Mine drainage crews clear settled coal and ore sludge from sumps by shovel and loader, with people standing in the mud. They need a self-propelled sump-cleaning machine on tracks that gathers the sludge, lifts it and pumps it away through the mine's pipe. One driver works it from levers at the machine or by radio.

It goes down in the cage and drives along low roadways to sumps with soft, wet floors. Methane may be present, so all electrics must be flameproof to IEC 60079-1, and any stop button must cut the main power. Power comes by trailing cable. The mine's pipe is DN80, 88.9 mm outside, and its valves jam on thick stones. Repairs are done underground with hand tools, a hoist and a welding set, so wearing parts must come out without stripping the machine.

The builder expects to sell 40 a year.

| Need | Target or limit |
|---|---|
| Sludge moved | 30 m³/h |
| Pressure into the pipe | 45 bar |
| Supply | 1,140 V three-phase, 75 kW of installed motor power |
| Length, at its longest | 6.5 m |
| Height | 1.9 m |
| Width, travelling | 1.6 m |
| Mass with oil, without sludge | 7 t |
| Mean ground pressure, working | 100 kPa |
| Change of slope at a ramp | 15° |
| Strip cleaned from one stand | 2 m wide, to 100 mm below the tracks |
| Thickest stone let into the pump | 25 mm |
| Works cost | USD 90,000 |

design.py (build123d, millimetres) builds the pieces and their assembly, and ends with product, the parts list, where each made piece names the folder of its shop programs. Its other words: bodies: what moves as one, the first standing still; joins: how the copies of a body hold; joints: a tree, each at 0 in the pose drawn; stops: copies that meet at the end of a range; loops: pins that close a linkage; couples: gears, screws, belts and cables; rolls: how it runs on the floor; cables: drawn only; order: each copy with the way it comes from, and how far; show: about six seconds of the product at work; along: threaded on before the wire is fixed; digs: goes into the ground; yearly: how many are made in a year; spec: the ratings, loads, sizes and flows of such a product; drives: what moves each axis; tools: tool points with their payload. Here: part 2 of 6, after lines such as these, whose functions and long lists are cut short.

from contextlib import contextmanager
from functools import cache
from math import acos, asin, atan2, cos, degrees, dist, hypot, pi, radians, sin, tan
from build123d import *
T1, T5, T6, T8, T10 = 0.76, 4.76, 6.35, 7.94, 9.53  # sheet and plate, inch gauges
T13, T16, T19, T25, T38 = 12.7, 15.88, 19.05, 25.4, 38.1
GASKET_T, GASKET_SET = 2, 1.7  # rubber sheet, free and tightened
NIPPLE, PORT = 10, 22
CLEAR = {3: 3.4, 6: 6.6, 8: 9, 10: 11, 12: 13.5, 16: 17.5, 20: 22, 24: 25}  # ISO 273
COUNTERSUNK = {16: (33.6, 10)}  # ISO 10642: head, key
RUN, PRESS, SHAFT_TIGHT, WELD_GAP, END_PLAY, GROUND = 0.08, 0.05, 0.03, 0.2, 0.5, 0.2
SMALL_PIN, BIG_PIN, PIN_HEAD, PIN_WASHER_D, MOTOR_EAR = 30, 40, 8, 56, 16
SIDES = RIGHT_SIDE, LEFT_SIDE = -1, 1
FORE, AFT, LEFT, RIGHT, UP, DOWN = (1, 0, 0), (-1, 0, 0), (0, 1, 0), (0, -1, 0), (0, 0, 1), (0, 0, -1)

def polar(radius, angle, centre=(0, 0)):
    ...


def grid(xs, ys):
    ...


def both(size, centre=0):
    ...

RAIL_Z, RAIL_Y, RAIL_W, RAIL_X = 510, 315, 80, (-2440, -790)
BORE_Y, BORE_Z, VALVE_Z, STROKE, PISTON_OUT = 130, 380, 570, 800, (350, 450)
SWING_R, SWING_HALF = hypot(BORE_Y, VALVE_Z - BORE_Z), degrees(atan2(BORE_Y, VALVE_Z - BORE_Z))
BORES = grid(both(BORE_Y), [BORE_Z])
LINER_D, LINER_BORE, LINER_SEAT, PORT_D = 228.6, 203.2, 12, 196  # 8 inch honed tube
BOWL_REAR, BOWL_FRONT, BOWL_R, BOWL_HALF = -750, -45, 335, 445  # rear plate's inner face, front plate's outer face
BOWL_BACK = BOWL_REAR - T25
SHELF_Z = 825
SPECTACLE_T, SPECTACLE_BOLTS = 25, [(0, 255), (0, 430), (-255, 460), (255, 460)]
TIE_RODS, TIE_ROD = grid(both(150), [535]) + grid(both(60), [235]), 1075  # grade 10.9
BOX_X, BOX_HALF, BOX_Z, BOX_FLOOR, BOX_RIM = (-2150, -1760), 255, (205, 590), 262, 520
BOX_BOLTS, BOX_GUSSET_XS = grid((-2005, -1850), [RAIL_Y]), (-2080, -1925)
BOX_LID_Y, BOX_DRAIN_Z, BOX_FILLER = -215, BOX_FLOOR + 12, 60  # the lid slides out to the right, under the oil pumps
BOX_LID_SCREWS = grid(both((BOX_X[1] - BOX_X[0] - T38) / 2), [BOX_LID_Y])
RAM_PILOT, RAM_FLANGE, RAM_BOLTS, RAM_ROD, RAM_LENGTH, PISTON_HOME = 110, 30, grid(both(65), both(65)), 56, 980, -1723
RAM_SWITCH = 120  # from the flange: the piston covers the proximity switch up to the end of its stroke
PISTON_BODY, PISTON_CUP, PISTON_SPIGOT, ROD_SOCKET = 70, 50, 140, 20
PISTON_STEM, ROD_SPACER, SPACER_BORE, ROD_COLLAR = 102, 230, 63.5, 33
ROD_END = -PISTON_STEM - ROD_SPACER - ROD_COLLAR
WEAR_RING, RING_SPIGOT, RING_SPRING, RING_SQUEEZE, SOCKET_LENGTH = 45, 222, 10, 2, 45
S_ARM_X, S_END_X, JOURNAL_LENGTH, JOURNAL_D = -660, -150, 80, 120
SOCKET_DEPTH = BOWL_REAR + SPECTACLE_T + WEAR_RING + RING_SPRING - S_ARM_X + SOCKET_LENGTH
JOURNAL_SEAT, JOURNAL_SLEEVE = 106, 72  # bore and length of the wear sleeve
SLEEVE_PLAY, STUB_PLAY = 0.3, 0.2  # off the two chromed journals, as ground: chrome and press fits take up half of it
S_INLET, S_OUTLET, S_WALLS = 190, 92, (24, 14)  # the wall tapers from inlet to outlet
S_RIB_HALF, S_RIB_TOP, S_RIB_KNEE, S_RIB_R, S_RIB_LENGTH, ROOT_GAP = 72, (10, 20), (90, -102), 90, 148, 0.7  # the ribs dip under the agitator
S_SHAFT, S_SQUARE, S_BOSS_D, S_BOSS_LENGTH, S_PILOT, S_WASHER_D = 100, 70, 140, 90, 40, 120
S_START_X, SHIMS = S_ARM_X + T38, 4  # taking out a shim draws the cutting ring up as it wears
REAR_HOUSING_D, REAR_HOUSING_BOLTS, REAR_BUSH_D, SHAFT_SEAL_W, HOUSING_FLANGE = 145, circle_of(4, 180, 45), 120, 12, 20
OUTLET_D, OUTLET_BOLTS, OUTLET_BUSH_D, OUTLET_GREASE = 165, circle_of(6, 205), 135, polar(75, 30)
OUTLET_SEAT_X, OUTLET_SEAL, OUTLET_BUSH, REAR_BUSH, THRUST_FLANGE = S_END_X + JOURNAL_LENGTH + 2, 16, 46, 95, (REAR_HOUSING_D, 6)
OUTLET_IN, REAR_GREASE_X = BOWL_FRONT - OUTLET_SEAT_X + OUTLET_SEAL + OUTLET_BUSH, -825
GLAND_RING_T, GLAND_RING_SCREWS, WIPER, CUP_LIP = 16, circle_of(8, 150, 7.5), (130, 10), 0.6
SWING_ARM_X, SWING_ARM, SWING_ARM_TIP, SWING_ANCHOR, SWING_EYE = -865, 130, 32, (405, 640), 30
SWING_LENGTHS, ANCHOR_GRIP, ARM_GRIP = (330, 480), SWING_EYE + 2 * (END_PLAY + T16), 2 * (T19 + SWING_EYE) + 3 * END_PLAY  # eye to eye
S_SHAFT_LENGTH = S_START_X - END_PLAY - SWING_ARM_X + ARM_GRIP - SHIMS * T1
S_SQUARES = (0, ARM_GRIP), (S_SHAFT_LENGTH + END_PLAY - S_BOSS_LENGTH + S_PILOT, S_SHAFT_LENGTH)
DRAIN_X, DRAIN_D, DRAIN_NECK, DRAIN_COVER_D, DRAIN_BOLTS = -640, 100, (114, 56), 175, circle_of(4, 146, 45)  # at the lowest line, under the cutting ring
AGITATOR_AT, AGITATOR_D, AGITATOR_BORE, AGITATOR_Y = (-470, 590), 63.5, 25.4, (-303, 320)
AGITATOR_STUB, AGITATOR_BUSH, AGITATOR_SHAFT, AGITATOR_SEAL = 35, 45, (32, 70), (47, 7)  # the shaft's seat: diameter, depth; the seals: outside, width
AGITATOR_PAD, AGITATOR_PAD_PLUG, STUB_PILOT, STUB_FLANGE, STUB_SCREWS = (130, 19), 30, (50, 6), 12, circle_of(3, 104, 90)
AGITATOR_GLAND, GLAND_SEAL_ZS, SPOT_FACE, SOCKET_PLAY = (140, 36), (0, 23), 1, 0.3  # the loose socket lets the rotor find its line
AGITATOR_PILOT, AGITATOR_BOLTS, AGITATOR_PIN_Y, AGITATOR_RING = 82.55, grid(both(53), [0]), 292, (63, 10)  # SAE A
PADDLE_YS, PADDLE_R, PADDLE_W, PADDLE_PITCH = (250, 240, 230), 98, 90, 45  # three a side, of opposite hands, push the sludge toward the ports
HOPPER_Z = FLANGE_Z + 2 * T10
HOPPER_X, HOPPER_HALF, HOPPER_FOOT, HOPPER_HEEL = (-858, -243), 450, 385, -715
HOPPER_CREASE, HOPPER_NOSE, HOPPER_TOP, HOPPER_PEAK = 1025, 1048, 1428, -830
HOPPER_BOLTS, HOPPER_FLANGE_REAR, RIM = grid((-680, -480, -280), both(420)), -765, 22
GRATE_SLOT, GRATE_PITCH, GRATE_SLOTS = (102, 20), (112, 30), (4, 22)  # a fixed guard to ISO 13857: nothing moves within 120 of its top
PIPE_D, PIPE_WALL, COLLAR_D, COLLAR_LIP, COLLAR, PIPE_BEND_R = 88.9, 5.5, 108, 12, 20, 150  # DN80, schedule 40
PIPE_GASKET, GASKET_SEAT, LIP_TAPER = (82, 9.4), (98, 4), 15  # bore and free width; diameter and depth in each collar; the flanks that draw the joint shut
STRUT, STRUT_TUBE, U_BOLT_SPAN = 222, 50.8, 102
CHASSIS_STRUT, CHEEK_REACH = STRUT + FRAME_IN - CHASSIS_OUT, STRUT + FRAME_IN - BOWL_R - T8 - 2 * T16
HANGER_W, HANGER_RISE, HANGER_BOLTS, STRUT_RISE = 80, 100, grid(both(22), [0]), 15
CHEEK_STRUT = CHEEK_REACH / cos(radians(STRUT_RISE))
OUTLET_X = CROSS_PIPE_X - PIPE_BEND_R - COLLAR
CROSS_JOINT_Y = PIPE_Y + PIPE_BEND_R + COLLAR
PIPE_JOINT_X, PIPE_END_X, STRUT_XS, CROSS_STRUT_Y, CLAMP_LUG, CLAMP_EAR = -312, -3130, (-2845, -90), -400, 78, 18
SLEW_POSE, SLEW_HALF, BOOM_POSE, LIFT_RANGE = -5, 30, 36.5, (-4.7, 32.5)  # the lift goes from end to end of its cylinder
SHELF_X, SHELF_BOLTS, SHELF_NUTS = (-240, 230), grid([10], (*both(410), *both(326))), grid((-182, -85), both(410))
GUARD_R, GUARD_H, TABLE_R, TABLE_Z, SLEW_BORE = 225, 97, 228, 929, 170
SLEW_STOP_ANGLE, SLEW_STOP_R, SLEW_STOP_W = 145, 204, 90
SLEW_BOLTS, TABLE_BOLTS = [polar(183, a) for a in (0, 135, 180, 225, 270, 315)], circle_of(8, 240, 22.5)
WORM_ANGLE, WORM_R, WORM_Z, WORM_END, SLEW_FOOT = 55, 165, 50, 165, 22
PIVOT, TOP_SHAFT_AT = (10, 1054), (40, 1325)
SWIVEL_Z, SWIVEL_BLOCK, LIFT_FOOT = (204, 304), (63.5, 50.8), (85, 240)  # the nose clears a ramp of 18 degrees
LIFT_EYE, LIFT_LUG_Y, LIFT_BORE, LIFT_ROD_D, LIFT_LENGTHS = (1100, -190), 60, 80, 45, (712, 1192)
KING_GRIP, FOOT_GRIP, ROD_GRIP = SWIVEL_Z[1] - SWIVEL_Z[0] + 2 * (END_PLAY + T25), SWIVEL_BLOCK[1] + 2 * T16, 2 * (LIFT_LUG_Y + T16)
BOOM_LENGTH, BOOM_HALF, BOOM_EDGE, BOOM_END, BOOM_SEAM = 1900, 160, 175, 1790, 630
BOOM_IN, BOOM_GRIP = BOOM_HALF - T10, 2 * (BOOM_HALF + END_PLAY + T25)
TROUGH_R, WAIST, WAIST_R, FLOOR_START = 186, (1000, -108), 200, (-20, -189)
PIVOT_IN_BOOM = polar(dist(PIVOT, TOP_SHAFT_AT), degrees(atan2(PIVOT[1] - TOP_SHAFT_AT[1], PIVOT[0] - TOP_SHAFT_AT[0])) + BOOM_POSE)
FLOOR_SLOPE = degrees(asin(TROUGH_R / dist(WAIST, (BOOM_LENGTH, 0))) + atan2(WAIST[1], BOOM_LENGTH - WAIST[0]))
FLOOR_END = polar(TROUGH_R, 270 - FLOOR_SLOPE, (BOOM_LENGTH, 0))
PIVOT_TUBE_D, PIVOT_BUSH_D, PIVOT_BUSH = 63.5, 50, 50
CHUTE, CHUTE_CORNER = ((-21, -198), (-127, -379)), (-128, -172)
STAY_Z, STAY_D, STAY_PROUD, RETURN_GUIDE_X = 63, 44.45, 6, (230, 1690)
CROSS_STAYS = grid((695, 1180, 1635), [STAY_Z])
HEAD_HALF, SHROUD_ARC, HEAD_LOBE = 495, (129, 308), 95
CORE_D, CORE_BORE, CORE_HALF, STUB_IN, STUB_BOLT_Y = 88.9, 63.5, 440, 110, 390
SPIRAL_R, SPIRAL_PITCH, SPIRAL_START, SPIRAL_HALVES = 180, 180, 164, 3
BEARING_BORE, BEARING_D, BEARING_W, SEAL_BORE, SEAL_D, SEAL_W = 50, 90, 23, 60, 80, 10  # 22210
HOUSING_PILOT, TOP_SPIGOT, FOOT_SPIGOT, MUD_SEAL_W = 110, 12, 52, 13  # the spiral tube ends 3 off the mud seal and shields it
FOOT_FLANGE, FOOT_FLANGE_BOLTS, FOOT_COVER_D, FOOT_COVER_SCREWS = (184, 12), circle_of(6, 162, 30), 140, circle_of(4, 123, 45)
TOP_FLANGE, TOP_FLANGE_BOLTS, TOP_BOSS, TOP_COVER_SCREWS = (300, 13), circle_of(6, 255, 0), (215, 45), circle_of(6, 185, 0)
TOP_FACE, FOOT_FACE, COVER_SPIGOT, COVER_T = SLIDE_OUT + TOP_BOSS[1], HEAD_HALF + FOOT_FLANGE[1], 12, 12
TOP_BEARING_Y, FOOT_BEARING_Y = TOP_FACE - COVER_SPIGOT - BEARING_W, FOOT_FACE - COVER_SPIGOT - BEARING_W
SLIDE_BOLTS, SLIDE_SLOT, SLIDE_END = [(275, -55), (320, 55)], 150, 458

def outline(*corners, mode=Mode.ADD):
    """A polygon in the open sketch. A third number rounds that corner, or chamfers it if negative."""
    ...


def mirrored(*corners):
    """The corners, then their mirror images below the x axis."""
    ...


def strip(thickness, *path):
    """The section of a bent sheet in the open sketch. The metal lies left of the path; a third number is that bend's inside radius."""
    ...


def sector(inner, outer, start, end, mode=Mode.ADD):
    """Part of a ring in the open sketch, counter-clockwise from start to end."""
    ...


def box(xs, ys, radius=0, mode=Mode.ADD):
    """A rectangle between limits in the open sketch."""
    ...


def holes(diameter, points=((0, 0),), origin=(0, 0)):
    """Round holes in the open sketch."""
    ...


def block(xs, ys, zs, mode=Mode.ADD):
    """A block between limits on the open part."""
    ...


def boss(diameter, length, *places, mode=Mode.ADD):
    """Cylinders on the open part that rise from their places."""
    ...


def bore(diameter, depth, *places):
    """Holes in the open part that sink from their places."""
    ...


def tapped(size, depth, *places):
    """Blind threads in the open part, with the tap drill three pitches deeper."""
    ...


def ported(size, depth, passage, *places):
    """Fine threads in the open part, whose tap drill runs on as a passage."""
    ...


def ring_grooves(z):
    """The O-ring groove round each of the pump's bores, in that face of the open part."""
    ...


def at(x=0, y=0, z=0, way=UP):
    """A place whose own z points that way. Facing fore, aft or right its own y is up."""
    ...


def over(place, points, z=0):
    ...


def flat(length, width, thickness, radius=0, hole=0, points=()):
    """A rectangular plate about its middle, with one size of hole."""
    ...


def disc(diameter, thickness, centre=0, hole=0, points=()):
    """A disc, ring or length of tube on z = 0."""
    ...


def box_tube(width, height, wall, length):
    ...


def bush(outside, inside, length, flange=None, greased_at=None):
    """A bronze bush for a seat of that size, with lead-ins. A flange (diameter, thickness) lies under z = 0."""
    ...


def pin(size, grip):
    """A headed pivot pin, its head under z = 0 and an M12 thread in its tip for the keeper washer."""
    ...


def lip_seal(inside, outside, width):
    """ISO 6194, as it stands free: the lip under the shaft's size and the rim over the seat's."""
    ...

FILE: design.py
def make_drain_gasket():
    return disc(DRAIN_COVER_D, GASKET_T, DRAIN_D, CLEAR[12], DRAIN_BOLTS)


def make_spectacle_plate():
    with BuildPart() as part:
        with BuildSketch():
            with Locations((0, VALVE_Z)):
                sector(SWING_R - 122, SWING_R + 122, 222, 318)
            with Locations(*(polar(SWING_R, a, (0, VALVE_Z)) for a in (222, 318))):
                Circle(122)
            holes(PORT_D, BORES)
            holes(16, SPECTACLE_BOLTS)
        extrude(amount=SPECTACLE_T)
        ring_grooves(SPECTACLE_T)
    return part.part


def make_cutting_ring():
    r = (RING_SPIGOT - 0.3) / 2
    with BuildPart() as part:
        with BuildSketch(Plane.XZ):
            outline((PORT_D / 2, 0), (120, 0), (120, 18), (r, 18, -0.8), (r, WEAR_RING, -1.5), (PORT_D / 2, WEAR_RING))
        revolve(axis=Axis.Z)
    return part.part


def make_ring_spring():
    return disc(RING_SPIGOT - 1, RING_SPRING + RING_SQUEEZE, PORT_D + 4)


def make_ring_socket():
    with BuildPart() as part:
        with BuildSketch(Plane.XZ):
            outline((RING_SPIGOT / 2, 0, -1.5), (121, 0, -1), (121, SOCKET_LENGTH, -1), (S_INLET / 2, SOCKET_LENGTH), (S_INLET / 2, SOCKET_DEPTH), (RING_SPIGOT / 2, SOCKET_DEPTH))
        revolve(axis=Axis.Z)
    return part.part


def make_s_tube_arm():
    with BuildPart() as part:
        with BuildSketch():
            Circle(100)
            with Locations((0, -SWING_R)):
                Circle(124)
            outline((-100, 0), (-120, -SWING_R + 30), (120, -SWING_R + 30), (100, 0))
            holes(S_BOSS_D + 2)
            holes(S_INLET, [(0, -SWING_R)])
        extrude(amount=T38)
    return part.part


def s_section(share, walls):
    """The y of the S-tube's middle, and its radius, at that share of its length."""
    inlet, outlet = S_INLET / 2 + walls[0], S_OUTLET / 2 + walls[1]
    return -SWING_R * (1 + cos(pi * share)) / 2, inlet + (outlet - inlet) * share


def s_curve(walls=(0, 0), before=0, after=0):
    """The S-tube's passage, or with walls its outside, along z; before and after run it on straight."""
    length, rows = S_END_X - S_START_X, []
    for i in range(9):
        y, radius = s_section(i / 8, walls)
        rows.append(Wire.make_circle(radius, Plane.XY.offset(i / 8 * length)).translate((0, y, 0)))
    ends = [Solid.extrude(Face(rim), (0, 0, run)) for rim, run in ((rows[0], -before), (rows[-1], after)) if run]
    return Solid.make_loft(rows).fuse(*ends) if ends else Solid.make_loft(rows)


def make_s_tube():
    with BuildPart() as part:
        add(s_curve(S_WALLS))
        add(s_curve(), mode=Mode.SUBTRACT)
    return part.part


def make_s_tube_rib():
    """One on each side of the boss ties the tube to the arm. The tube falls away from the rib's edge, which makes the groove for its weld."""
    seat = []
    for x in (0, S_RIB_LENGTH / 2, S_RIB_LENGTH):
        y, radius = s_section(x / (S_END_X - S_START_X), S_WALLS)
        seat.append((x, y + (radius ** 2 - S_RIB_HALF ** 2) ** 0.5 + ROOT_GAP))
    with BuildPart() as part:
        with BuildSketch():
            outline(seat[0], seat[2], (S_RIB_LENGTH, S_RIB_KNEE[1]), (*S_RIB_KNEE, S_RIB_R), S_RIB_TOP, (0, S_RIB_TOP[1]))
            add(Face(Wire([Edge.make_three_point_arc(*seat), Edge.make_line(seat[2], seat[0])])))
        extrude(amount=T19)
    return part.part


def make_s_tube_journal():
    """Its bore narrows to the pipe's. The sleeve's seat is machined after welding, true to the boss."""
    r, shoulder = (JOURNAL_SEAT + RUN) / 2, JOURNAL_LENGTH - JOURNAL_SLEEVE
    with BuildPart() as part:
        with BuildSketch(Plane.XZ):
            outline((S_OUTLET / 2, 0), (JOURNAL_D / 2 - 1, 0), (JOURNAL_D / 2 - 1, shoulder), (r, shoulder), (r, JOURNAL_LENGTH, -1),
                    (PIPE_D / 2 - PIPE_WALL, JOURNAL_LENGTH), (PIPE_D / 2 - PIPE_WALL, JOURNAL_LENGTH - 5))
        revolve(axis=Axis.Z)
    return part.part


def make_journal_sleeve():
    """A wear part, hardened and chromed: the outlet bush and both its seals run on it."""
    r = (JOURNAL_D - SLEEVE_PLAY) / 2
    with BuildPart() as part:
        with BuildSketch(Plane.XZ):
            outline((JOURNAL_SEAT / 2, 0, -1), (r, 0, -1), (r, JOURNAL_SLEEVE, -2), (JOURNAL_SEAT / 2, JOURNAL_SLEEVE, -1))
        revolve(axis=Axis.Z)
    return part.part


def make_s_tube_boss():
    with BuildPart() as part:
        with BuildSketch(Plane.XZ):
            outline((0, S_PILOT), (S_SHAFT / 2, S_PILOT), (S_SHAFT / 2, 0, -1), (S_BOSS_D / 2 + 6, 0, -1), (S_BOSS_D / 2 + 6, S_BOSS_LENGTH - T38), (S_BOSS_D / 2, S_BOSS_LENGTH - T38),
                    (S_BOSS_D / 2, S_BOSS_LENGTH, -1), (0, S_BOSS_LENGTH))
        revolve(axis=Axis.Z)
        block(both(S_SQUARE / 2), both(S_SQUARE / 2), (0, S_BOSS_LENGTH), Mode.SUBTRACT)
    return part.part


def make_s_tube_shaft():
    length, r = S_SHAFT_LENGTH, (S_SHAFT - RUN) / 2
    with BuildPart() as part:
        with BuildSketch(Plane.XZ):
            outline((0, 0), (r, 0, -1.5), (r, length, -1.5), (0, length))
        revolve(axis=Axis.Z)
        for start, end in S_SQUARES:
            with BuildSketch(Plane.XY.offset(start)):
                Circle(S_SHAFT)
                Rectangle(S_SQUARE - RUN, S_SQUARE - RUN, mode=Mode.SUBTRACT)
            extrude(amount=end - start, mode=Mode.SUBTRACT)
        tapped(24, 42, at(z=length), at(way=DOWN))
    return part.part


def make_shaft_washer():
    return disc(S_WASHER_D, T25, CLEAR[24])


def make_shaft_shim():
    return disc(S_SQUARE - 2, T1, CLEAR[24])


def make_rear_housing():
    r, end = (REAR_HOUSING_D - RUN) / 2, BOWL_BACK - SWING_ARM_X - THRUST_FLANGE[1]
    with BuildPart() as part:
        with BuildSketch(Plane.XZ):
            outline((REAR_BUSH_D / 2, -T25, -1), (r, -T25, -1), (r, 0), (110, 0), (110, HOUSING_FLANGE, -1), (r, HOUSING_FLANGE), (r, end, -1), (REAR_BUSH_D / 2, end, -1))
        revolve(axis=Axis.Z)
        bore(CLEAR[16], HOUSING_FLANGE, *over(at(z=HOUSING_FLANGE), REAR_HOUSING_BOLTS))
        bore(NIPPLE, r, at(r, 0, BOWL_BACK - REAR_GREASE_X, FORE))
    return part.part


def make_rear_bush():
    """The swing arm bears on its flange with the sludge's thrust, 131 kN at 45 bar."""
    return bush(REAR_BUSH_D, S_SHAFT, REAR_BUSH, THRUST_FLANGE, REAR_GREASE_X - SWING_ARM_X - THRUST_FLANGE[1])


def make_outlet_housing():
    r, end, seat, pipe = (OUTLET_D - RUN) / 2, OUTLET_X - BOWL_FRONT, OUTLET_SEAT_X - BOWL_FRONT, PIPE_D / 2
    with BuildPart() as part:
        with BuildSketch(Plane.XZ):
            outline((OUTLET_BUSH_D / 2, -OUTLET_IN, -1), (r, -OUTLET_IN, -1), (r, 0), (122, 0), (122, HOUSING_FLANGE, -1), (66, HOUSING_FLANGE), (pipe, end - COLLAR - 12), (pipe, end - COLLAR),
                    (pipe - PIPE_WALL, end - COLLAR), (pipe - PIPE_WALL, seat), (OUTLET_BUSH_D / 2, seat))
        revolve(axis=Axis.Z)
        bore(CLEAR[16], HOUSING_FLANGE, *over(at(z=HOUSING_FLANGE), OUTLET_BOLTS))
        tapped(6, 12, *over(at(z=-OUTLET_IN, way=DOWN), [(x, -y) for x, y in GLAND_RING_SCREWS]))
        ported(NIPPLE, 10, HOUSING_FLANGE + OUTLET_IN - OUTLET_BUSH / 2, at(*OUTLET_GREASE, HOUSING_FLANGE))
        slant = Rot(0, 0, 30) * Pos(OUTLET_BUSH_D / 2, 0, OUTLET_BUSH / 2 - OUTLET_IN) * Rot(0, 240, 0)  # drilled from the open end into the grease passage
        bore(5, 12, slant * Pos(0, 0, 3))
    return part.part


def make_outlet_bush():
    return bush(OUTLET_BUSH_D, JOURNAL_D, OUTLET_BUSH, greased_at=OUTLET_BUSH / 2)


def make_gland_ring():
    """It holds the outlet bush and its pressure seal in, and carries the wiper."""
    r, (seat, depth) = JOURNAL_D / 2 + 1, WIPER
    with BuildPart() as part:
        with BuildSketch(Plane.XZ):
            outline((seat / 2, 0, -0.5), (OUTLET_D / 2 - 0.5, 0), (OUTLET_D / 2 - 0.5, GLAND_RING_T, -1), (r, GLAND_RING_T), (r, depth), (seat / 2, depth))
        revolve(axis=Axis.Z)
        bore(CLEAR[6], GLAND_RING_T, *over(at(z=GLAND_RING_T), GLAND_RING_SCREWS))
    return part.part


def make_swing_hub():
    with BuildPart() as part:
        with BuildSketch(Plane.XZ):
            outline((0, 0), (REAR_HOUSING_D / 2, 0, -1), (REAR_HOUSING_D / 2, ARM_GRIP, -1), (0, ARM_GRIP))
        revolve(axis=Axis.Z)
        block(both(S_SQUARE / 2), both(S_SQUARE / 2), (0, ARM_GRIP), Mode.SUBTRACT)
    return part.part


def make_swing_arm():
    """One cheek of the fork. A set screw locks the pin in it, so that only the cylinders' greased eyes turn."""
    with BuildPart() as part:
        with BuildSketch():
            with Locations((SWING_ARM, 0)):
                Circle(SWING_ARM_TIP)
            outline(*mirrored((30, 52), (SWING_ARM + 6, 31.4)))
            holes(REAR_HOUSING_D + WELD_GAP)
            holes(SMALL_PIN, [(SWING_ARM, 0)])
        extrude(amount=T19)
        bore(8, SWING_ARM_TIP, at(SWING_ARM + SWING_ARM_TIP, 0, T19 / 2, FORE))
    return part.part


def make_swing_anchor_pin():
    return pin(SMALL_PIN, ANCHOR_GRIP)


def make_swing_arm_pin():
    return pin(SMALL_PIN, ARM_GRIP)


def cylinder_barrel(pin_size, eye, start, end, gland, outside, inside, rod):
    """A hydraulic cylinder's barrel along x, with its foot eye about z. Bottom and gland end the stroke."""
    with BuildPart() as part:
        with BuildSketch():
            outline((start, 0), (start, outside / 2, -3), (end, outside / 2, -3), (end, rod / 2 + 0.05), (end - gland, rod / 2 + 0.05), (end - gland, inside / 2), (start + 15, inside / 2), (start + 15, 0))
        revolve(axis=Axis.X)
        with BuildSketch():
            Circle(pin_size / 2 + 14)
            box((0, start), both(pin_size / 2 + 6))
            holes(pin_size)
        extrude(amount=eye / 2, both=True)
    return part.part


def cylinder_rod(pin_size, eye, length, piston, rod):
    """A hydraulic cylinder's rod, from its eye about z back along -x to the piston."""
    with BuildPart() as part:
        boss(rod, length, at(way=AFT))
        boss(piston - 0.1, 30, at(-length, way=FORE))
        boss(pin_size + 26, eye, at(z=-eye / 2))
        bore(pin_size, 2 * eye, at(z=eye))
    return part.part


def make_swing_barrel():
    with BuildPart() as part:
        add(cylinder_barrel(SMALL_PIN, SWING_EYE, 53, 283, 35, 60, 50, 28))
        boss(22, 16, *(at(x, 26, 0, LEFT) for x in (70, 245)))  # port and breather
        boss(8, 14, at(0, 26, 0, LEFT))  # grease nipple
    return part.part


def make_swing_rod():
    with BuildPart() as part:
        add(cylinder_rod(SMALL_PIN, SWING_EYE, 262, 50, 28))
        boss(8, 14, at(0, 26, 0, LEFT))  # grease nipple
    return part.part


def make_agitator_tube():
    length, r = AGITATOR_Y[1] - AGITATOR_Y[0], AGITATOR_BORE / 2
    seat, seat_end, socket, depth = AGITATOR_SEAL[0] / 2, 2 * AGITATOR_SEAL[1] + AGITATOR_BUSH, (AGITATOR_SHAFT[0] + SOCKET_PLAY) / 2, AGITATOR_SHAFT[1]
    with BuildPart() as part:
        with BuildSketch(Plane.XZ):
            outline((seat, 0, -1), (AGITATOR_D / 2, 0), (AGITATOR_D / 2, length), (socket, length, -1), (socket, length - depth), (r, length - depth), (r, seat_end), (seat, seat_end))
        revolve(axis=Axis.Z)
        bore(CLEAR[12], AGITATOR_D, at(AGITATOR_D / 2, 0, AGITATOR_PIN_Y - AGITATOR_Y[0], FORE))
    return part.part


def make_agitator_bush():
    """Its far end is closed, so that the grease flushes the journal and leaves under the seals."""
    with BuildPart() as part:
        add(bush(AGITATOR_SEAL[0], AGITATOR_STUB, AGITATOR_BUSH))
        boss(AGITATOR_STUB + 2, 4, at(z=AGITATOR_BUSH - 4))
    return part.part


def make_agitator_paddle():
    """A blade that stands on the tube along y, turned by its pitch."""
    root, tip = AGITATOR_D / 2, PADDLE_R - 6
    with BuildPart() as part:
        with BuildSketch():
            outline((12, root), (25, root - 2.8), (PADDLE_W / 2, tip - 25), (PADDLE_W / 2, tip, 10), (-PADDLE_W / 2, tip, 10), (-PADDLE_W / 2, tip - 25), (-25, root - 2.8), (-12, root))
        extrude(amount=T10)
    return part.part


def make_agitator_pad():
    """On the inside of the bowl's right wall. Its plug brings the grease point out through the wall."""
    (diameter, height), (pilot, depth), wall = AGITATOR_PAD, STUB_PILOT, T8 + T16
    with BuildPart() as part:
        with BuildSketch(Plane.XZ):
            outline((0, -wall), (AGITATOR_PAD_PLUG / 2, -wall, -1), (AGITATOR_PAD_PLUG / 2, 0), (diameter / 2, 0), (diameter / 2, height, -1),
                    (pilot / 2, height, -1), (pilot / 2, height - depth), (0, height - depth))
        revolve(axis=Axis.Z)
        bore(8, height, *over(at(z=height), STUB_SCREWS))
        bore(NIPPLE, wall + height, at(z=height))
    return part.part


def make_agitator_stub():
    r, rim, pilot = (AGITATOR_STUB - STUB_PLAY) / 2, AGITATOR_PAD[0] / 2, (STUB_PILOT[0] - RUN) / 2
    tip = STUB_FLANGE + 2 * AGITATOR_SEAL[1] + AGITATOR_BUSH - 6
    with BuildPart() as part:
        with BuildSketch(Plane.XZ):
            outline((0, END_PLAY - STUB_PILOT[1]), (pilot, END_PLAY - STUB_PILOT[1], -1), (pilot, 0), (rim, 0), (rim, STUB_FLANGE, -1), (r, STUB_FLANGE), (r, tip, -2), (0, tip))
        revolve(axis=Axis.Z)
        bore(CLEAR[8], STUB_FLANGE, *over(at(z=STUB_FLANGE), STUB_SCREWS))
        bore(8, tip + STUB_PILOT[1], at(z=tip))  # grease way
    return part.part


def make_stub_seal():
    return lip_seal(AGITATOR_STUB, *AGITATOR_SEAL)


AGITATOR_GREASE = at(0, -AGITATOR_GLAND[0] / 2, 9, RIGHT)


def make_agitator_gland():
    """Between cheek and motor: two seals, with grease between them, keep the sludge off the motor's own."""
    (diameter, height), pilot, seat = AGITATOR_GLAND, AGITATOR_PILOT / 2, AGITATOR_SEAL[0] / 2
    r = AGITATOR_SHAFT[0] / 2 + 2
    with BuildPart() as part:
        with BuildSketch(Plane.XZ):
            outline((seat, -7, -1), (pilot - RUN / 2, -7, -1), (pilot - RUN / 2, 0), (diameter / 2, 0), (diameter / 2, height, -1), (pilot, height, -1), (pilot, height - 8),
                    (r, height - 8), (r, GLAND_SEAL_ZS[1]), (seat, GLAND_SEAL_ZS[1]))
        revolve(axis=Axis.Z)
        bore(CLEAR[12], height, *over(at(z=height), AGITATOR_BOLTS))
        ported(NIPPLE, 10, diameter / 2 - seat + 2, AGITATOR_GREASE)
    return part.part


def make_gland_seal():
    return lip_seal(AGITATOR_SHAFT[0], *AGITATOR_SEAL)


def orbital_motor(diameter, length, pilot, bolts, shaft, ports):
    """An orbital oil motor on its flange at z = 0, with the pilot below and the ports toward +y or -y."""
    with BuildPart() as part:
        with BuildSketch():
            Circle(pilot / 2 + 4)
            for x, y in bolts:
                with Locations((x / 2, y / 2)):
                    SlotCenterToCenter(hypot(x, y), 27, rotation=degrees(atan2(y, x)))
            holes(CLEAR[12], bolts)
        extrude(amount=MOTOR_EAR)
        with BuildSketch(Plane.XZ):
            r = diameter / 2
            outline((0, -7), (pilot / 2 - 0.05, -7, -1), (pilot / 2 - 0.05, MOTOR_EAR), (r - 12, MOTOR_EAR), (r - 12, 0.6 * length), (r, 0.6 * length), (r, 0.8 * length), (r - 5, 0.8 * length), (r - 5, length, 8), (0, length))
        revolve(axis=Axis.Z)
        block(both(32), sorted((0, ports * (diameter / 2 + 10))), (0.8 * length - 40, length - 8))
        bore(shaft + 0.1, 50, at(z=-7, way=DOWN))
        bore(shaft + 8.1, 6, at(z=43))
    return part.part


def make_agitator_motor():
    return orbital_motor(92, 170, AGITATOR_PILOT, AGITATOR_BOLTS, AGITATOR_SHAFT[0] - RUN, -1)


def make_agitator_motor_shaft():
    face = BOWL_R + T8 + T16 - SPOT_FACE + AGITATOR_GLAND[1]
    with BuildPart() as part:
        boss(AGITATOR_SHAFT[0] - RUN, face - AGITATOR_PIN_Y + 65, at(z=42.5, way=DOWN))
        bore(CLEAR[12], AGITATOR_D, at(AGITATOR_D / 2, 0, AGITATOR_PIN_Y - face, FORE))
    return part.part


def make_tie_rod():
    with BuildPart() as part:
        boss(20, TIE_ROD, at(way=DOWN))
    return part.part


def make_material_cylinder():
    return disc(LINER_D, BOWL_BACK - BOX_X[1] + 2 * LINER_SEAT, LINER_BORE)


def make_water_box_front():
    with BuildPart() as part:
        with BuildSketch():
            outline((-BOX_HALF, BOX_Z[0], 15), (BOX_HALF, BOX_Z[0], 15), (BOX_HALF, BOX_Z[1]), (-BOX_HALF, BOX_Z[1]))
            holes(LINER_BORE + 3, BORES)
            holes(CLEAR[20], TIE_RODS)
        extrude(amount=T38)
        tapped(8, 16, at(BOX_LID_Y, BOX_Z[1], T38 / 2, LEFT))
        bore(LINER_D + 0.2, LINER_SEAT, *over(at(z=T38), BORES))
        ring_grooves(T38 - LINER_SEAT)
    return part.part


def make_water_box_rear():
    with BuildPart() as part:
        with BuildSketch():
            outline((-BOX_HALF, BOX_FLOOR - 12, 15), (BOX_HALF, BOX_FLOOR - 12, 15), (BOX_HALF, BOX_Z[1]), (-BOX_HALF, BOX_Z[1]))
            holes(RAM_PILOT, BORES)
            for centre in BORES:
                holes(20, RAM_BOLTS, centre)
            holes(PORT, [(0, BOX_DRAIN_Z)])
        extrude(amount=T38)
        tapped(8, 16, at(BOX_LID_Y, BOX_Z[1], T38 / 2, LEFT))
    return part.part


def make_water_box_trough():
    with BuildPart() as part:
        with BuildSketch():
            strip(T6, (-BOX_HALF, BOX_RIM), (-BOX_HALF, BOX_FLOOR), (BOX_HALF, BOX_FLOOR), (BOX_HALF, BOX_RIM))
        extrude(amount=BOX_X[1] - BOX_X[0] - 2 * T38)
    return part.part


def make_water_box_lid():
    with BuildPart() as part:
        add(flat(BOX_X[1] - BOX_X[0], 2 * (BOX_HALF + T16), T5, 5, CLEAR[8], BOX_LID_SCREWS))
        bore(BOX_FILLER, T5, at(0, BOX_LID_Y, T5))
    return part.part


def make_filler_plug():
    with BuildPart() as part:
        with BuildSketch(Plane.XZ):
            outline((0, -12), (BOX_FILLER / 2 + 0.2, -12, -2), (BOX_FILLER / 2 + 0.2, 0), (36, 0), (36, 5, 2), (8, 5), (8, 20, 3), (0, 20))
        revolve(axis=Axis.Z)
    return part.part


def make_water_box_cheek():
    return flat(BOX_X[1] - BOX_X[0], BOX_Z[1] - RAIL_Z, T16)


def make_water_box_foot():
    with BuildPart() as part:
        with BuildSketch():
            box((BOX_X[0] + 25, BOX_X[1] - 25), (BOX_HALF + T16, 390))
            holes(CLEAR[16], BOX_BOLTS)
        extrude(amount=T19)
    return part.part


def make_ram_barrel():
    with BuildPart() as part:
        with BuildSketch():
            RectangleRounded(172, 172, 18)
            holes(CLEAR[20], RAM_BOLTS)
        extrude(amount=RAM_FLANGE)
        boss(120, RAM_LENGTH, at())
        boss(RAM_PILOT - 0.1, 24, at(way=DOWN))
        boss(100, STROKE + 80, at(z=60), mode=Mode.SUBTRACT)
        bore(RAM_ROD + 0.1, 84, at(z=60))
        boss(36, 22, *(at(0, 52, z, LEFT) for z in (90, RAM_LENGTH - 50)))  # ports
        boss(18, 30, at(0, 52, RAM_SWITCH, LEFT))  # proximity switch
    return part.part


def make_ram_rod():
    length = PISTON_HOME + ROD_END - BOX_X[0] + 60 + STROKE + 80
    with BuildPart() as part:
        boss(RAM_ROD, length, at(way=DOWN))
        boss(99.9, 80, at(z=-length))
        bore(20, 45, at())
    return part.part


def make_rod_collar():
    """The ram's screw is sunk in it, so that the spacer lifts out sideways."""
    r, socket, end = PIPE_D / 2, RAM_ROD / 2 + 0.1, ROD_COLLAR + 15
    with BuildPart() as part:
        with BuildSketch(Plane.XZ):
            outline((16.5, 0), *clamp_lip(), (r, end, -1), (socket, end, -1), (socket, ROD_COLLAR), (CLEAR[20] / 2, ROD_COLLAR), (CLEAR[20] / 2, ROD_COLLAR - 12), (16.5, ROD_COLLAR - 12))
        revolve(axis=Axis.Z)
    return part.part


def make_spacer_pipe():
    return disc(PIPE_D, ROD_SPACER - 2 * COLLAR, SPACER_BORE)


def make_spacer_collar():
    """The ram pushes on the whole of its flat face."""
    with BuildPart() as part:
        with BuildSketch(Plane.XZ):
            outline((SPACER_BORE / 2, 0), *clamp_lip(), (PIPE_D / 2, COLLAR), (SPACER_BORE / 2, COLLAR))
        revolve(axis=Axis.Z)
    return part.part


def make_piston_stem():
    end = PISTON_STEM + ROD_SOCKET
    with BuildPart() as part:
        with BuildSketch(Plane.XZ):
            outline((0, 0), *clamp_lip(), (PIPE_D / 2, COLLAR + 4), (RAM_ROD / 2, COLLAR + 30), (RAM_ROD / 2, end, -1), (0, end))
        revolve(axis=Axis.Z)
        tapped(20, 40, at(z=end))
    return part.part


def make_piston_body():
    top, r = PISTON_BODY + PISTON_CUP, (LINER_BORE - 1) / 2
    with BuildPart() as part:
        with BuildSketch(Plane.XZ):
            outline((RAM_ROD / 2 + 0.1, 0, -1), (50, 0, -1), (50, 30), (r, 42), (r, PISTON_BODY), (PISTON_SPIGOT / 2, PISTON_BODY), (PISTON_SPIGOT / 2, top, -1.5),
                    (CLEAR[20] / 2, top), (CLEAR[20] / 2, ROD_SOCKET), (RAM_ROD / 2 + 0.1, ROD_SOCKET))
        revolve(axis=Axis.Z)
    return part.part


def make_piston_cup():
    r = LINER_BORE / 2
    with BuildPart() as part:
        with BuildSketch(Plane.XZ):
            outline((PISTON_SPIGOT / 2, 0), (r, 0, -2), (r, 14), (r - 4, 24), (r + CUP_LIP, PISTON_CUP - 6), (r - 3, PISTON_CUP), (PISTON_SPIGOT / 2, PISTON_CUP))
        revolve(axis=Axis.Z)
    return part.part


def make_piston_plate():
    return disc(185, T10, CLEAR[20])


# ================================================================ hopper
HOPPER_LEAN = degrees(atan2(HOPPER_HALF - HOPPER_FOOT, HOPPER_CREASE - HOPPER_Z))
HEEL_LEAN = degrees(atan2(HOPPER_HEEL - HOPPER_X[0], HOPPER_CREASE - HOPPER_Z))
RIM_SLOPE = degrees(atan2(HOPPER_TOP - HOPPER_NOSE, HOPPER_X[1] - HOPPER_PEAK))


def hopper_side(s):
    """One side, along z from the rear wall to the open front; x is the machine's y."""
    length, heel = HOPPER_X[1] - HOPPER_X[0], HOPPER_HEEL - HOPPER_X[0]
    slant = hypot(HOPPER_HALF - HOPPER_FOOT, HOPPER_CREASE - HOPPER_Z)
    with BuildPart() as part:
        with BuildSketch():
            strip(T5, (HOPPER_FOOT, HOPPER_Z), (HOPPER_HALF, HOPPER_CREASE), (HOPPER_HALF, HOPPER_TOP))
        extrude(amount=length)
        with BuildSketch(Plane((HOPPER_HALF, 0, 0), UP, AFT)):
            outline((HOPPER_PEAK - HOPPER_X[0], HOPPER_TOP), (length, HOPPER_NOSE), (length, HOPPER_TOP))
        extrude(amount=T5, mode=Mode.SUBTRACT)
        with BuildSketch(Plane((HOPPER_FOOT, HOPPER_Z, 0), UP, polar(1, 180 - HOPPER_LEAN))):
            outline((0, 0), (heel - 12, 0), (0, slant - 18))
        extrude(amount=T5, mode=Mode.SUBTRACT)
        if s == RIGHT_SIDE:
            mirror(about=Plane.YZ, mode=Mode.REPLACE)
    return part.part


def make_hopper_right_side():
    return hopper_side(RIGHT_SIDE)


def make_hopper_left_side():
    return hopper_side(LEFT_SIDE)

def make_hopper_back():
    half, foot = HOPPER_HALF - T5, HOPPER_FOOT - T5 - 1.5
    slant = hypot(HOPPER_HEEL - HOPPER_X[0], HOPPER_CREASE - HOPPER_Z)
    with BuildPart() as part:
        with BuildSketch():
            strip(T5, (HOPPER_X[0], HOPPER_TOP), (HOPPER_X[0], HOPPER_CREASE), (HOPPER_HEEL, HOPPER_Z))
        extrude(amount=half, both=True)
        with BuildSketch(Plane((HOPPER_HEEL, HOPPER_Z, 0), UP, polar(1, 180 + HEEL_LEAN))):
            for s in SIDES:
                outline((s * foot, 0), (s * half, 0), (s * half, slant - 10), (s * (half - 4), slant - 10))
        extrude(amount=-T5, mode=Mode.SUBTRACT)
        for s in SIDES:  # relief at the crease
            with BuildSketch(Plane.XY.offset(s * half)):
                crease = HOPPER_X[0], HOPPER_CREASE
                below = polar(10, 270 + HEEL_LEAN, crease)
                outline(polar(-1, HEEL_LEAN, below), polar(T5 + 1, HEEL_LEAN, below), (crease[0] + T5 + 1, crease[1] + 10), (crease[0] - 1, crease[1] + 10), (crease[0] - 1, crease[1]))
            extrude(amount=4, dir=(0, 0, -s), mode=Mode.SUBTRACT)
    return part.part


def make_hopper_side_rim():
    return flat(hypot(HOPPER_TOP - HOPPER_NOSE, HOPPER_X[1] - HOPPER_PEAK) - 10, RIM, T6)


def make_hopper_back_rim():
    return flat(2 * HOPPER_HALF, RIM, T6)


def make_hopper_flange():
    with BuildPart() as part:
        with BuildSketch():
            box((HOPPER_FLANGE_REAR, HOPPER_X[1]), both(BOWL_HALF), 8)
            box((HOPPER_HEEL + 12, 0), both(HOPPER_FOOT - 14), 10, Mode.SUBTRACT)
            holes(CLEAR[12], HOPPER_BOLTS)
        extrude(amount=T10)
    return part.part


def make_grate():
    with BuildPart() as part:
        with BuildSketch():
            box((HOPPER_FLANGE_REAR, HOPPER_X[1]), both(BOWL_HALF), 8)
            with Locations((AGITATOR_AT[0] - 10, 0)):
                with GridLocations(*GRATE_PITCH, *GRATE_SLOTS):
                    SlotOverall(*GRATE_SLOT, mode=Mode.SUBTRACT)
            holes(CLEAR[12], HOPPER_BOLTS)
        extrude(amount=T10)
    return part.part


# ================================================================ delivery pipe
def pipe(length):
    return disc(PIPE_D, length, PIPE_D - 2 * PIPE_WALL)


def make_long_pipe():
    return pipe(PIPE_JOINT_X - PIPE_END_X - 2 * COLLAR)


def make_short_pipe():
    return pipe(OUTLET_X - PIPE_JOINT_X - 2 * COLLAR)


def make_cross_pipe():
    return pipe(-CROSS_JOINT_Y - PIPE_BEND_R - COLLAR)


def make_pipe_bend():
    with BuildPart() as part:
        with BuildSketch(Plane.XZ):
            with Locations((PIPE_BEND_R, 0)):
                Circle(PIPE_D / 2)
                Circle(PIPE_D / 2 - PIPE_WALL, mode=Mode.SUBTRACT)
        revolve(axis=Axis.Z, revolution_arc=90)
    return part.part


def lip_at(radius):
    """How thick a collar's lip is at that radius."""
    return COLLAR_LIP - (radius - PIPE_D / 2) * tan(radians(LIP_TAPER))


def clamp_lip():
    """The corners of the lip that a clamp grips, from its face on z = 0 to its neck."""
    return (COLLAR_D / 2, 0), (COLLAR_D / 2, lip_at(COLLAR_D / 2)), (PIPE_D / 2, COLLAR_LIP)


def make_pipe_collar():
    """Two collars meet metal to metal outside the gasket, and shut it in."""
    r, (seat, depth) = PIPE_D / 2, GASKET_SEAT
    with BuildPart() as part:
        with BuildSketch(Plane.XZ):
            outline((r - PIPE_WALL, depth), (seat / 2, depth), (seat / 2, 0), *clamp_lip(), (r, COLLAR), (r - PIPE_WALL, COLLAR))
        revolve(axis=Axis.Z)
    return part.part


def make_pipe_gasket():
    return disc(GASKET_SEAT[0] - 0.4, PIPE_GASKET[1], PIPE_GASKET[0])


def make_clamp_half():
    r, mouth = COLLAR_D / 2, PIPE_D / 2 + 3
    with BuildPart() as part:
        with BuildSketch(Plane.XZ):
            outline(*mirrored((r + 1.5, lip_at(r + 1.5)), (mouth, lip_at(mouth)), (mouth, 19), (r + 11, 19, 6)))
        revolve(axis=Axis.Z, revolution_arc=180)
        for s in SIDES:
            block(sorted((s * (r + 5), s * (CLAMP_LUG + 14))), (0, CLAMP_EAR), both(15))
        block(both(2 * CLAMP_LUG), (-1, 1), both(20), Mode.SUBTRACT)
        bore(CLEAR[12], CLAMP_EAR, at(CLAMP_LUG, CLAMP_EAR, 0, LEFT))
        bore(12, CLAMP_EAR, at(-CLAMP_LUG, CLAMP_EAR, 0, LEFT))
    return part.part


def make_u_bolt():
    r = U_BOLT_SPAN / 2
    with BuildPart() as part:
        with BuildSketch(Plane.XZ):
            with Locations((r, 0)):
                Circle(6)
        revolve(axis=Axis.Z, revolution_arc=180)
        boss(12, PIPE_D / 2 + 28, *(at(x, 0, 0, RIGHT) for x in both(r)))
    return part.part


def make_pipe_strut():
    return box_tube(STRUT_TUBE, STRUT_TUBE, T5, STRUT)


def make_chassis_strut():
    return box_tube(STRUT_TUBE, STRUT_TUBE, T5, CHASSIS_STRUT)


def make_cheek_strut():
    """It rises from the cheek, so both its ends are cut aslant."""
    with BuildPart() as part:
        add(Pos(0, 0, -STRUT_TUBE) * box_tube(STRUT_TUBE, STRUT_TUBE, T5, CHEEK_STRUT + 2 * STRUT_TUBE))
        for z, keep_side in ((0, Keep.TOP), (CHEEK_STRUT, Keep.BOTTOM)):
            split(bisect_by=Plane(Pos(0, 0, z) * Rot(STRUT_RISE, 0, 0)), keep=keep_side)
    return part.part


def make_strut_end():
    return flat(HANGER_W, 62, T16, 8, 12, HANGER_BOLTS)


def make_pipe_hanger():
    with BuildPart() as part:
        with BuildSketch():
            box(both(HANGER_W / 2), (-70, HANGER_RISE + 25), 8)
            holes(CLEAR[12], grid([0], both(U_BOLT_SPAN / 2)))
            holes(CLEAR[12], HANGER_BOLTS, (0, HANGER_RISE))
        extrude(amount=T10)
    return part.part


def make_pipe_saddle():
    return flat(70, 140, T10, 8, CLEAR[12], grid([0], both(U_BOLT_SPAN / 2)))


# ================================================================ turret and lift
def make_shelf():
    with BuildPart() as part:
        with BuildSketch():
            outline((SHELF_X[0], -BOWL_HALF), (SHELF_X[1], -BOWL_HALF, 200), (SHELF_X[1], BOWL_HALF, 200), (SHELF_X[0], BOWL_HALF))
            holes(CLEAR[16], SHELF_BOLTS + SHELF_NUTS)
            holes(16, SLEW_BOLTS)
        extrude(amount=T25)
    return part.part


def make_slew_guard():
    with BuildPart() as part:
        with BuildSketch():
            sector(GUARD_R - T6, GUARD_R, SLEW_STOP_ANGLE + 14, WORM_ANGLE + 320)  # open on the left for the worm and the stop
        extrude(amount=GUARD_H)
    return part.part


def make_slew_stop():
    return flat(SLEW_STOP_W, TABLE_Z + T25 - SHELF_Z, T19)


WORM = Rot(0, 0, WORM_ANGLE) * at(WORM_R, 0, WORM_Z, LEFT)


def make_slew_housing():
    with BuildPart() as part:
        boss(400, SLEW_FOOT, at())
        boss(330, 80, at())
        boss(84, WORM_END + 100, WORM * Pos(0, 0, -100))
        bore(230.1, 50, at(z=80))
        boss(302, 20, at(z=80), mode=Mode.SUBTRACT)
        bore(CLEAR[16], SLEW_FOOT, *over(at(z=SLEW_FOOT), SLEW_BOLTS))
    return part.part


def make_slew_ring():
    top = TABLE_Z - SHELF_Z
    with BuildPart() as part:
        with BuildSketch(Plane.XZ):
            outline((SLEW_BORE / 2, 30.2), (115, 30.2), (115, 80.5), (150, 80.5), (150, top), (SLEW_BORE / 2, top))
        revolve(axis=Axis.Z)
        bore(16, 22, *over(at(z=top), TABLE_BOLTS))
    return part.part


def make_slew_motor():
    with BuildPart() as part:
        with BuildSketch(Plane.XZ):
            outline((0, 0), (46, 0), (46, 14), (36, 14), (36, 70), (46, 70), (46, 130), (41, 130), (41, 160, 8), (0, 160))
        revolve(axis=Axis.Z)
        block((0, 56), both(30), (90, 150))  # holding valve
    return part.part


def make_turntable():
    ends = both(SLEW_HALF, SLEW_STOP_ANGLE)
    with BuildPart() as part:
        with BuildSketch():
            Circle(TABLE_R)
            sector(SLEW_STOP_R - 4, TABLE_R + 10, *ends, Mode.SUBTRACT)  # the ends of this notch meet the stop
            with Locations(*(Rot(0, 0, a) for a in ends)):
                box((SLEW_STOP_R - 4, TABLE_R + 10), both(SLEW_STOP_W / 2), mode=Mode.SUBTRACT)
            box((TABLE_R - 16, TABLE_R), both(BOOM_HALF), mode=Mode.SUBTRACT)  # the trough clears this flat when the boom is right down
            holes(SLEW_BORE)
            holes(CLEAR[16], TABLE_BOLTS)
        extrude(amount=T25)
    return part.part


def make_boom_lug():
    height = PIVOT[1] - TABLE_Z - T25
    with BuildPart() as part:
        with BuildSketch():
            outline((-55, -height), (55, -height), (39.3, 7), (-39.3, 7))
            Circle(40)
            holes(BIG_PIN)
        extrude(amount=T25)
    return part.part


def make_boom_pin():
    return pin(BIG_PIN, BOOM_GRIP)


SWIVEL_GREASE, PIVOT_GREASE = at(SWIVEL_BLOCK[0] / 2, 0, 85, FORE), at(PIVOT_TUBE_D / 2, 0, BOOM_HALF, FORE)


def make_swivel_block():
    with BuildPart() as part:
        add(flat(*SWIVEL_BLOCK, SWIVEL_Z[1] - SWIVEL_Z[0], 0, SMALL_PIN, [(0, 0)]))
        bore(NIPPLE, SWIVEL_BLOCK[0] / 2, SWIVEL_GREASE)
    return part.part


def make_swivel_cheek():
    with BuildPart() as part:
        with BuildSketch():
            low, high = (z - LIFT_FOOT[1] for z in SWIVEL_Z)
            outline((-LIFT_FOOT[0] - 10, low + 8), (-6, -41.5), (8, 41.2), (-LIFT_FOOT[0] - 10, high - 6))
            Circle(42)
            holes(BIG_PIN)
        extrude(amount=T16)
    return part.part


def make_king_pin():
    return pin(SMALL_PIN, KING_GRIP)


def make_lift_foot_pin():
    return pin(BIG_PIN, FOOT_GRIP)


def make_lift_rod_pin():
    return pin(BIG_PIN, ROD_GRIP)


def make_lift_barrel():
    with BuildPart() as part:
        add(cylinder_barrel(BIG_PIN, SWIVEL_BLOCK[1] - 2 * END_PLAY, 50, 675, 100, 92, LIFT_BORE, LIFT_ROD_D))
        block((60, 150), both(28), (-98, -41))  # load-holding valve, on the left
        boss(14, 450, at(150, 0, -52, FORE))  # its pipe to the rod side
    return part.part


def make_lift_rod():
    return cylinder_rod(BIG_PIN, 2 * (LIFT_LUG_Y - END_PLAY), 647, LIFT_BORE, LIFT_ROD_D)


# ================================================================ boom
LUG_DROP = (WAIST[0] - LIFT_EYE[0]) * sin(radians(FLOOR_SLOPE)) + (WAIST[1] - LIFT_EYE[1]) * cos(radians(FLOOR_SLOPE)) - T10 - T16


def boom_side(*limits):
    """One of the two plates of a side, which are butt-welded."""
    with BuildPart() as part:
        with BuildSketch():
            outline((0, BOOM_EDGE), polar(BOOM_EDGE, 210), CHUTE_CORNER, (CHUTE[1][0] - 3, CHUTE[1][1] - 4), (CHUTE[1][0] + 7, CHUTE[1][1] - 8), (-18, -222, 30), (202, -222), (382, -184),
                    (WAIST[0], WAIST[1] - 14, 600), polar(TROUGH_R + 14, 270 - FLOOR_SLOPE, (BOOM_LENGTH, 0)), FLOOR_END, (BOOM_END, 0), (BOOM_END, BOOM_EDGE))
            Circle(BOOM_EDGE)
            with Locations(PIVOT_IN_BOOM):
                Circle(48)
            holes(2 * TROUGH_R, [(BOOM_LENGTH, 0)])  # the spirals feed through here
            box((-200, 45), both(36), 20, Mode.SUBTRACT)  # the top shaft slides in from behind
            holes(PIVOT_TUBE_D + WELD_GAP, [PIVOT_IN_BOOM])
            holes(STAY_D + WELD_GAP, CROSS_STAYS)
            box(limits, both(BOOM_LENGTH), mode=Mode.INTERSECT)
        extrude(amount=T10)
    return part.part


def make_boom_root():
    """The left one."""
    with BuildPart() as part:
        add(boom_side(-BOOM_LENGTH, BOOM_SEAM))
        with Locations(*over(at(z=T10), SLIDE_BOLTS)):
            CounterSinkHole(CLEAR[16] / 2, COUNTERSUNK[16][0] / 2, counter_sink_angle=90)  # the flights pass over the heads of the slide's screws
    return part.part


def make_right_boom_root():
    with BuildPart() as part:
        add(make_boom_root())
        mirror(about=Plane.XZ, mode=Mode.REPLACE)
    return part.part


def make_boom_side():
    return boom_side(BOOM_SEAM, BOOM_LENGTH)


def make_trough_floor():
    with BuildPart() as part:
        with BuildSketch():
            strip(T10, FLOOR_END, (*WAIST, WAIST_R), FLOOR_START)
        extrude(amount=BOOM_IN, both=True)
    return part.part


def make_chute():
    return flat(dist(*CHUTE), 2 * BOOM_IN, T5)


def make_pivot_tube():
    with BuildPart() as part:
        with BuildSketch(Plane.XZ):
            r, length = PIVOT_BUSH_D / 2, 2 * BOOM_HALF
            outline((r, 0, -1), (PIVOT_TUBE_D / 2, 0), (PIVOT_TUBE_D / 2, length), (r, length, -1), (r, length - PIVOT_BUSH), (22.225, length - PIVOT_BUSH), (22.225, PIVOT_BUSH), (r, PIVOT_BUSH))
        revolve(axis=Axis.Z)
        bore(NIPPLE, PIVOT_TUBE_D / 2, PIVOT_GREASE)
    return part.part


def make_pivot_bush():
    return bush(PIVOT_BUSH_D, BIG_PIN, PIVOT_BUSH)


def make_cross_stay():
    return disc(STAY_D, 2 * (BOOM_HALF + STAY_PROUD), STAY_D - 2 * T10)


def make_return_guide():
    """The flat links of the upper run slide on it; both its ends are ramps."""
    length = RETURN_GUIDE_X[1] - RETURN_GUIDE_X[0]
    with BuildPart() as part:
        with BuildSketch():
            outline((0, 0), (length, 0), (length, T38 - 20), (length - 70, T38, 150), (70, T38, 150), (0, T38 - 20))
        extrude(amount=T19)
    return part.part


def make_lift_pad():
    return flat(170, 2 * BOOM_IN, T16)


def make_lift_lug():
    with BuildPart() as part:
        with BuildSketch():
            outline((-70, LUG_DROP), (-36.5, -16.3), (36.5, -16.3), (70, LUG_DROP))
            Circle(40)
            holes(BIG_PIN)
        extrude(amount=T16)
    return part.part


def make_shroud():
    with BuildPart() as part:
        with BuildSketch():
            sector(TROUGH_R, TROUGH_R + T6, *SHROUD_ARC)
        extrude(amount=HEAD_HALF - T13, both=True)
        with BuildSketch():
            sector(100, 250, SHROUD_ARC[0] - 10, 270 - FLOOR_SLOPE + 0.05)  # the trough's mouth
        extrude(amount=BOOM_HALF + 0.2, both=True, mode=Mode.SUBTRACT)
    return part.part


def make_shroud_gusset():
    with BuildPart() as part:
        with BuildSketch():
            outline((0, 0), (0, 250), (-22, 250), (-130, 12), (-130, 0))
        extrude(amount=T10)
    return part.part


def make_head_end_plate():
    with BuildPart() as part:
        with BuildSketch():
            sector(20, TROUGH_R + T6, *SHROUD_ARC)
            Circle(HEAD_LOBE)
            outline((0, 0), polar(110, SHROUD_ARC[1] - 10), polar(110, SHROUD_ARC[1] + 20))  # skid step
            holes(HOUSING_PILOT)
            holes(10, FOOT_FLANGE_BOLTS)
        extrude(amount=T13)
    return part.part


def bearing_housing(flange, height, boss_d, spigot, seals, bolts, bolt, screws, size):
    """A flanged seat for a 22210 bearing under its cover, with seals of that width toward the sludge."""
    r, seat, seal = (HOUSING_PILOT - RUN) / 2, height - COVER_SPIGOT - BEARING_W, seals + 1 - spigot
    rim = [(flange[0] / 2, flange[1], -1)] + ([(boss_d / 2, flange[1]), (boss_d / 2, height, -1)] if height > flange[1] else [])
    with BuildPart() as part:
        with BuildSketch(Plane.XZ):
            outline((SEAL_D / 2, -spigot, -1), (r, -spigot, -1), (r, 0), (flange[0] / 2, 0), *rim,
                    (BEARING_D / 2, height, -1), (BEARING_D / 2, seat), (37, seat), (37, seal), (SEAL_D / 2, seal))
        revolve(axis=Axis.Z)
        bore(CLEAR[bolt], flange[1], *over(at(z=flange[1]), bolts))
        if height > flange[1]:
            tapped(size, 24, *over(at(z=height), screws))
        else:
            bore(size, height, *over(at(z=height), screws))
    return part.part


def make_foot_housing():
    return bearing_housing(FOOT_FLANGE, FOOT_FLANGE[1], 0, FOOT_SPIGOT, SEAL_W + MUD_SEAL_W, FOOT_FLANGE_BOLTS, 10, FOOT_COVER_SCREWS, 8)


def make_top_housing():
    return bearing_housing(TOP_FLANGE, TOP_BOSS[1], TOP_BOSS[0], TOP_SPIGOT, SEAL_W, TOP_FLANGE_BOLTS, 12, TOP_COVER_SCREWS, 10)


def bearing_cover(diameter, screws, size, gasket=0):
    r, spigot = (BEARING_D - 0.2) / 2, COVER_SPIGOT + gasket
    with BuildPart() as part:
        with BuildSketch(Plane.XZ):
            outline((0, 5), (38, 5), (38, -spigot), (r, -spigot, -1), (r, 0), (diameter / 2, 0), (diameter / 2, COVER_T, -1.5), (0, COVER_T))
        revolve(axis=Axis.Z)
        bore(CLEAR[size], COVER_T, *over(at(z=COVER_T), screws))
        bore(NIPPLE, COVER_T, at(z=COVER_T))
    return part.part


def make_foot_cover():
    return bearing_cover(FOOT_COVER_D, FOOT_COVER_SCREWS, 8, GASKET_SET)


def make_cover_gasket():
    return disc(FOOT_COVER_D, GASKET_T, BEARING_D + 0.5, CLEAR[8], FOOT_COVER_SCREWS)


def make_top_cover():
    return bearing_cover(TOP_BOSS[0], TOP_COVER_SCREWS, 10)


def make_grease_nipple():
    with BuildPart() as part:
        with BuildSketch():
            RegularPolygon(5.5, 6, major_radius=False)
        extrude(amount=4)
        boss(NIPPLE, 5.5, at(way=DOWN))
        boss(6.5, 11, at())
    return part.part


def make_bearing_inner_ring():
    with BuildPart() as part:
        with BuildSketch(Plane.XZ):
            outline((BEARING_BORE / 2, 0, -1), (31, 0), (31, 2), (40, 2), (40, BEARING_W - 2), (31, BEARING_W - 2), (31, BEARING_W), (BEARING_BORE / 2, BEARING_W, -1))
        revolve(axis=Axis.Z)
        with Locations((0, 0, BEARING_W / 2)):
            Sphere(38.9, mode=Mode.INTERSECT)
    return part.part


def make_bearing_outer_ring():
    with BuildPart() as part:
        boss(BEARING_D, BEARING_W, at())
        with Locations((0, 0, BEARING_W / 2)):
            Sphere(39, mode=Mode.SUBTRACT)
    return part.part


def make_bearing_seal():
    return lip_seal(SEAL_BORE, SEAL_D, SEAL_W)


def make_mud_seal():
    """A cassette with a running sleeve and a labyrinth of its own, as it stands free."""
    return disc(SEAL_D + 0.2, MUD_SEAL_W, SEAL_BORE - 0.2)


def make_shaft_seal():
    return lip_seal(S_SHAFT, REAR_BUSH_D, SHAFT_SEAL_W)


def make_journal_seal():
    """A U-cup, open toward the sludge, with its lips as they stand free."""
    r0, r1, height = JOURNAL_D / 2, OUTLET_BUSH_D / 2, OUTLET_SEAL - 4
    with BuildPart() as part:
        with BuildSketch(Plane.XZ):
            outline((r0 + 0.2, 0), (r1 - 0.2, 0), (r1 + CUP_LIP, height - 2), (r1 - 1.5, height), (r1 - 3, 5), (r0 + 3, 5), (r0 + 1.5, height), (r0 - CUP_LIP, height - 2))
        revolve(axis=Axis.Z)
    return part.part


def make_journal_wiper():
    return lip_seal(JOURNAL_D, *WIPER)


def make_spiral_tube():
    with BuildPart() as part:
        add(Pos(0, 0, -CORE_HALF) * disc(CORE_D, 2 * CORE_HALF, CORE_BORE))
        bore(CLEAR[12], CORE_D, *(at(CORE_D / 2, 0, z, FORE) for z in both(STUB_BOLT_Y)))
    return part.part


def spiral_face(left, inner, outer, turn=180, start=0):
    """The middle face of a flight about z."""
    rims = [Edge.make_helix(SPIRAL_PITCH, SPIRAL_PITCH * turn / 360, r, lefthand=left) for r in (inner, outer)]
    return Face.make_surface_from_curves(*rims).rotate(Axis.Z, -start if left else start).translate((0, 0, SPIRAL_PITCH * start / 360))


def spiral_flight(left):
    """Half a turn of a spiral."""
    with BuildPart() as part:
        thicken(spiral_face(left, CORE_D / 2 - 5, SPIRAL_R + 5, 200, -10), amount=T6 / 2, both=True)
        with BuildSketch():
            sector((CORE_D + WELD_GAP) / 2, SPIRAL_R, 0.1 - 180 * left, 179.9 - 180 * left)
        extrude(amount=SPIRAL_PITCH, both=True, mode=Mode.INTERSECT)
    return part.part


def make_right_hand_flight():
    return spiral_flight(False)


def make_left_hand_flight():
    return spiral_flight(True)


def make_spiral_stub():
    seat = FOOT_BEARING_Y - CORE_HALF
    tip, r = seat + BEARING_W - END_PLAY, (CORE_BORE - 0.3) / 2
    with BuildPart() as part:
        with BuildSketch(Plane.XZ):
            outline((0, -STUB_IN), (r, -STUB_IN, -2), (r, 0), (SEAL_BORE / 2, 0), (SEAL_BORE / 2, seat, -1), (BEARING_BORE / 2, seat), (BEARING_BORE / 2, tip, -1), (0, tip))
        revolve(axis=Axis.Z)
        tapped(12, 24, at(z=tip))
        bore(CLEAR[12], CORE_D, at(CORE_D / 2, 0, STUB_BOLT_Y - CORE_HALF, FORE))
    return part.part
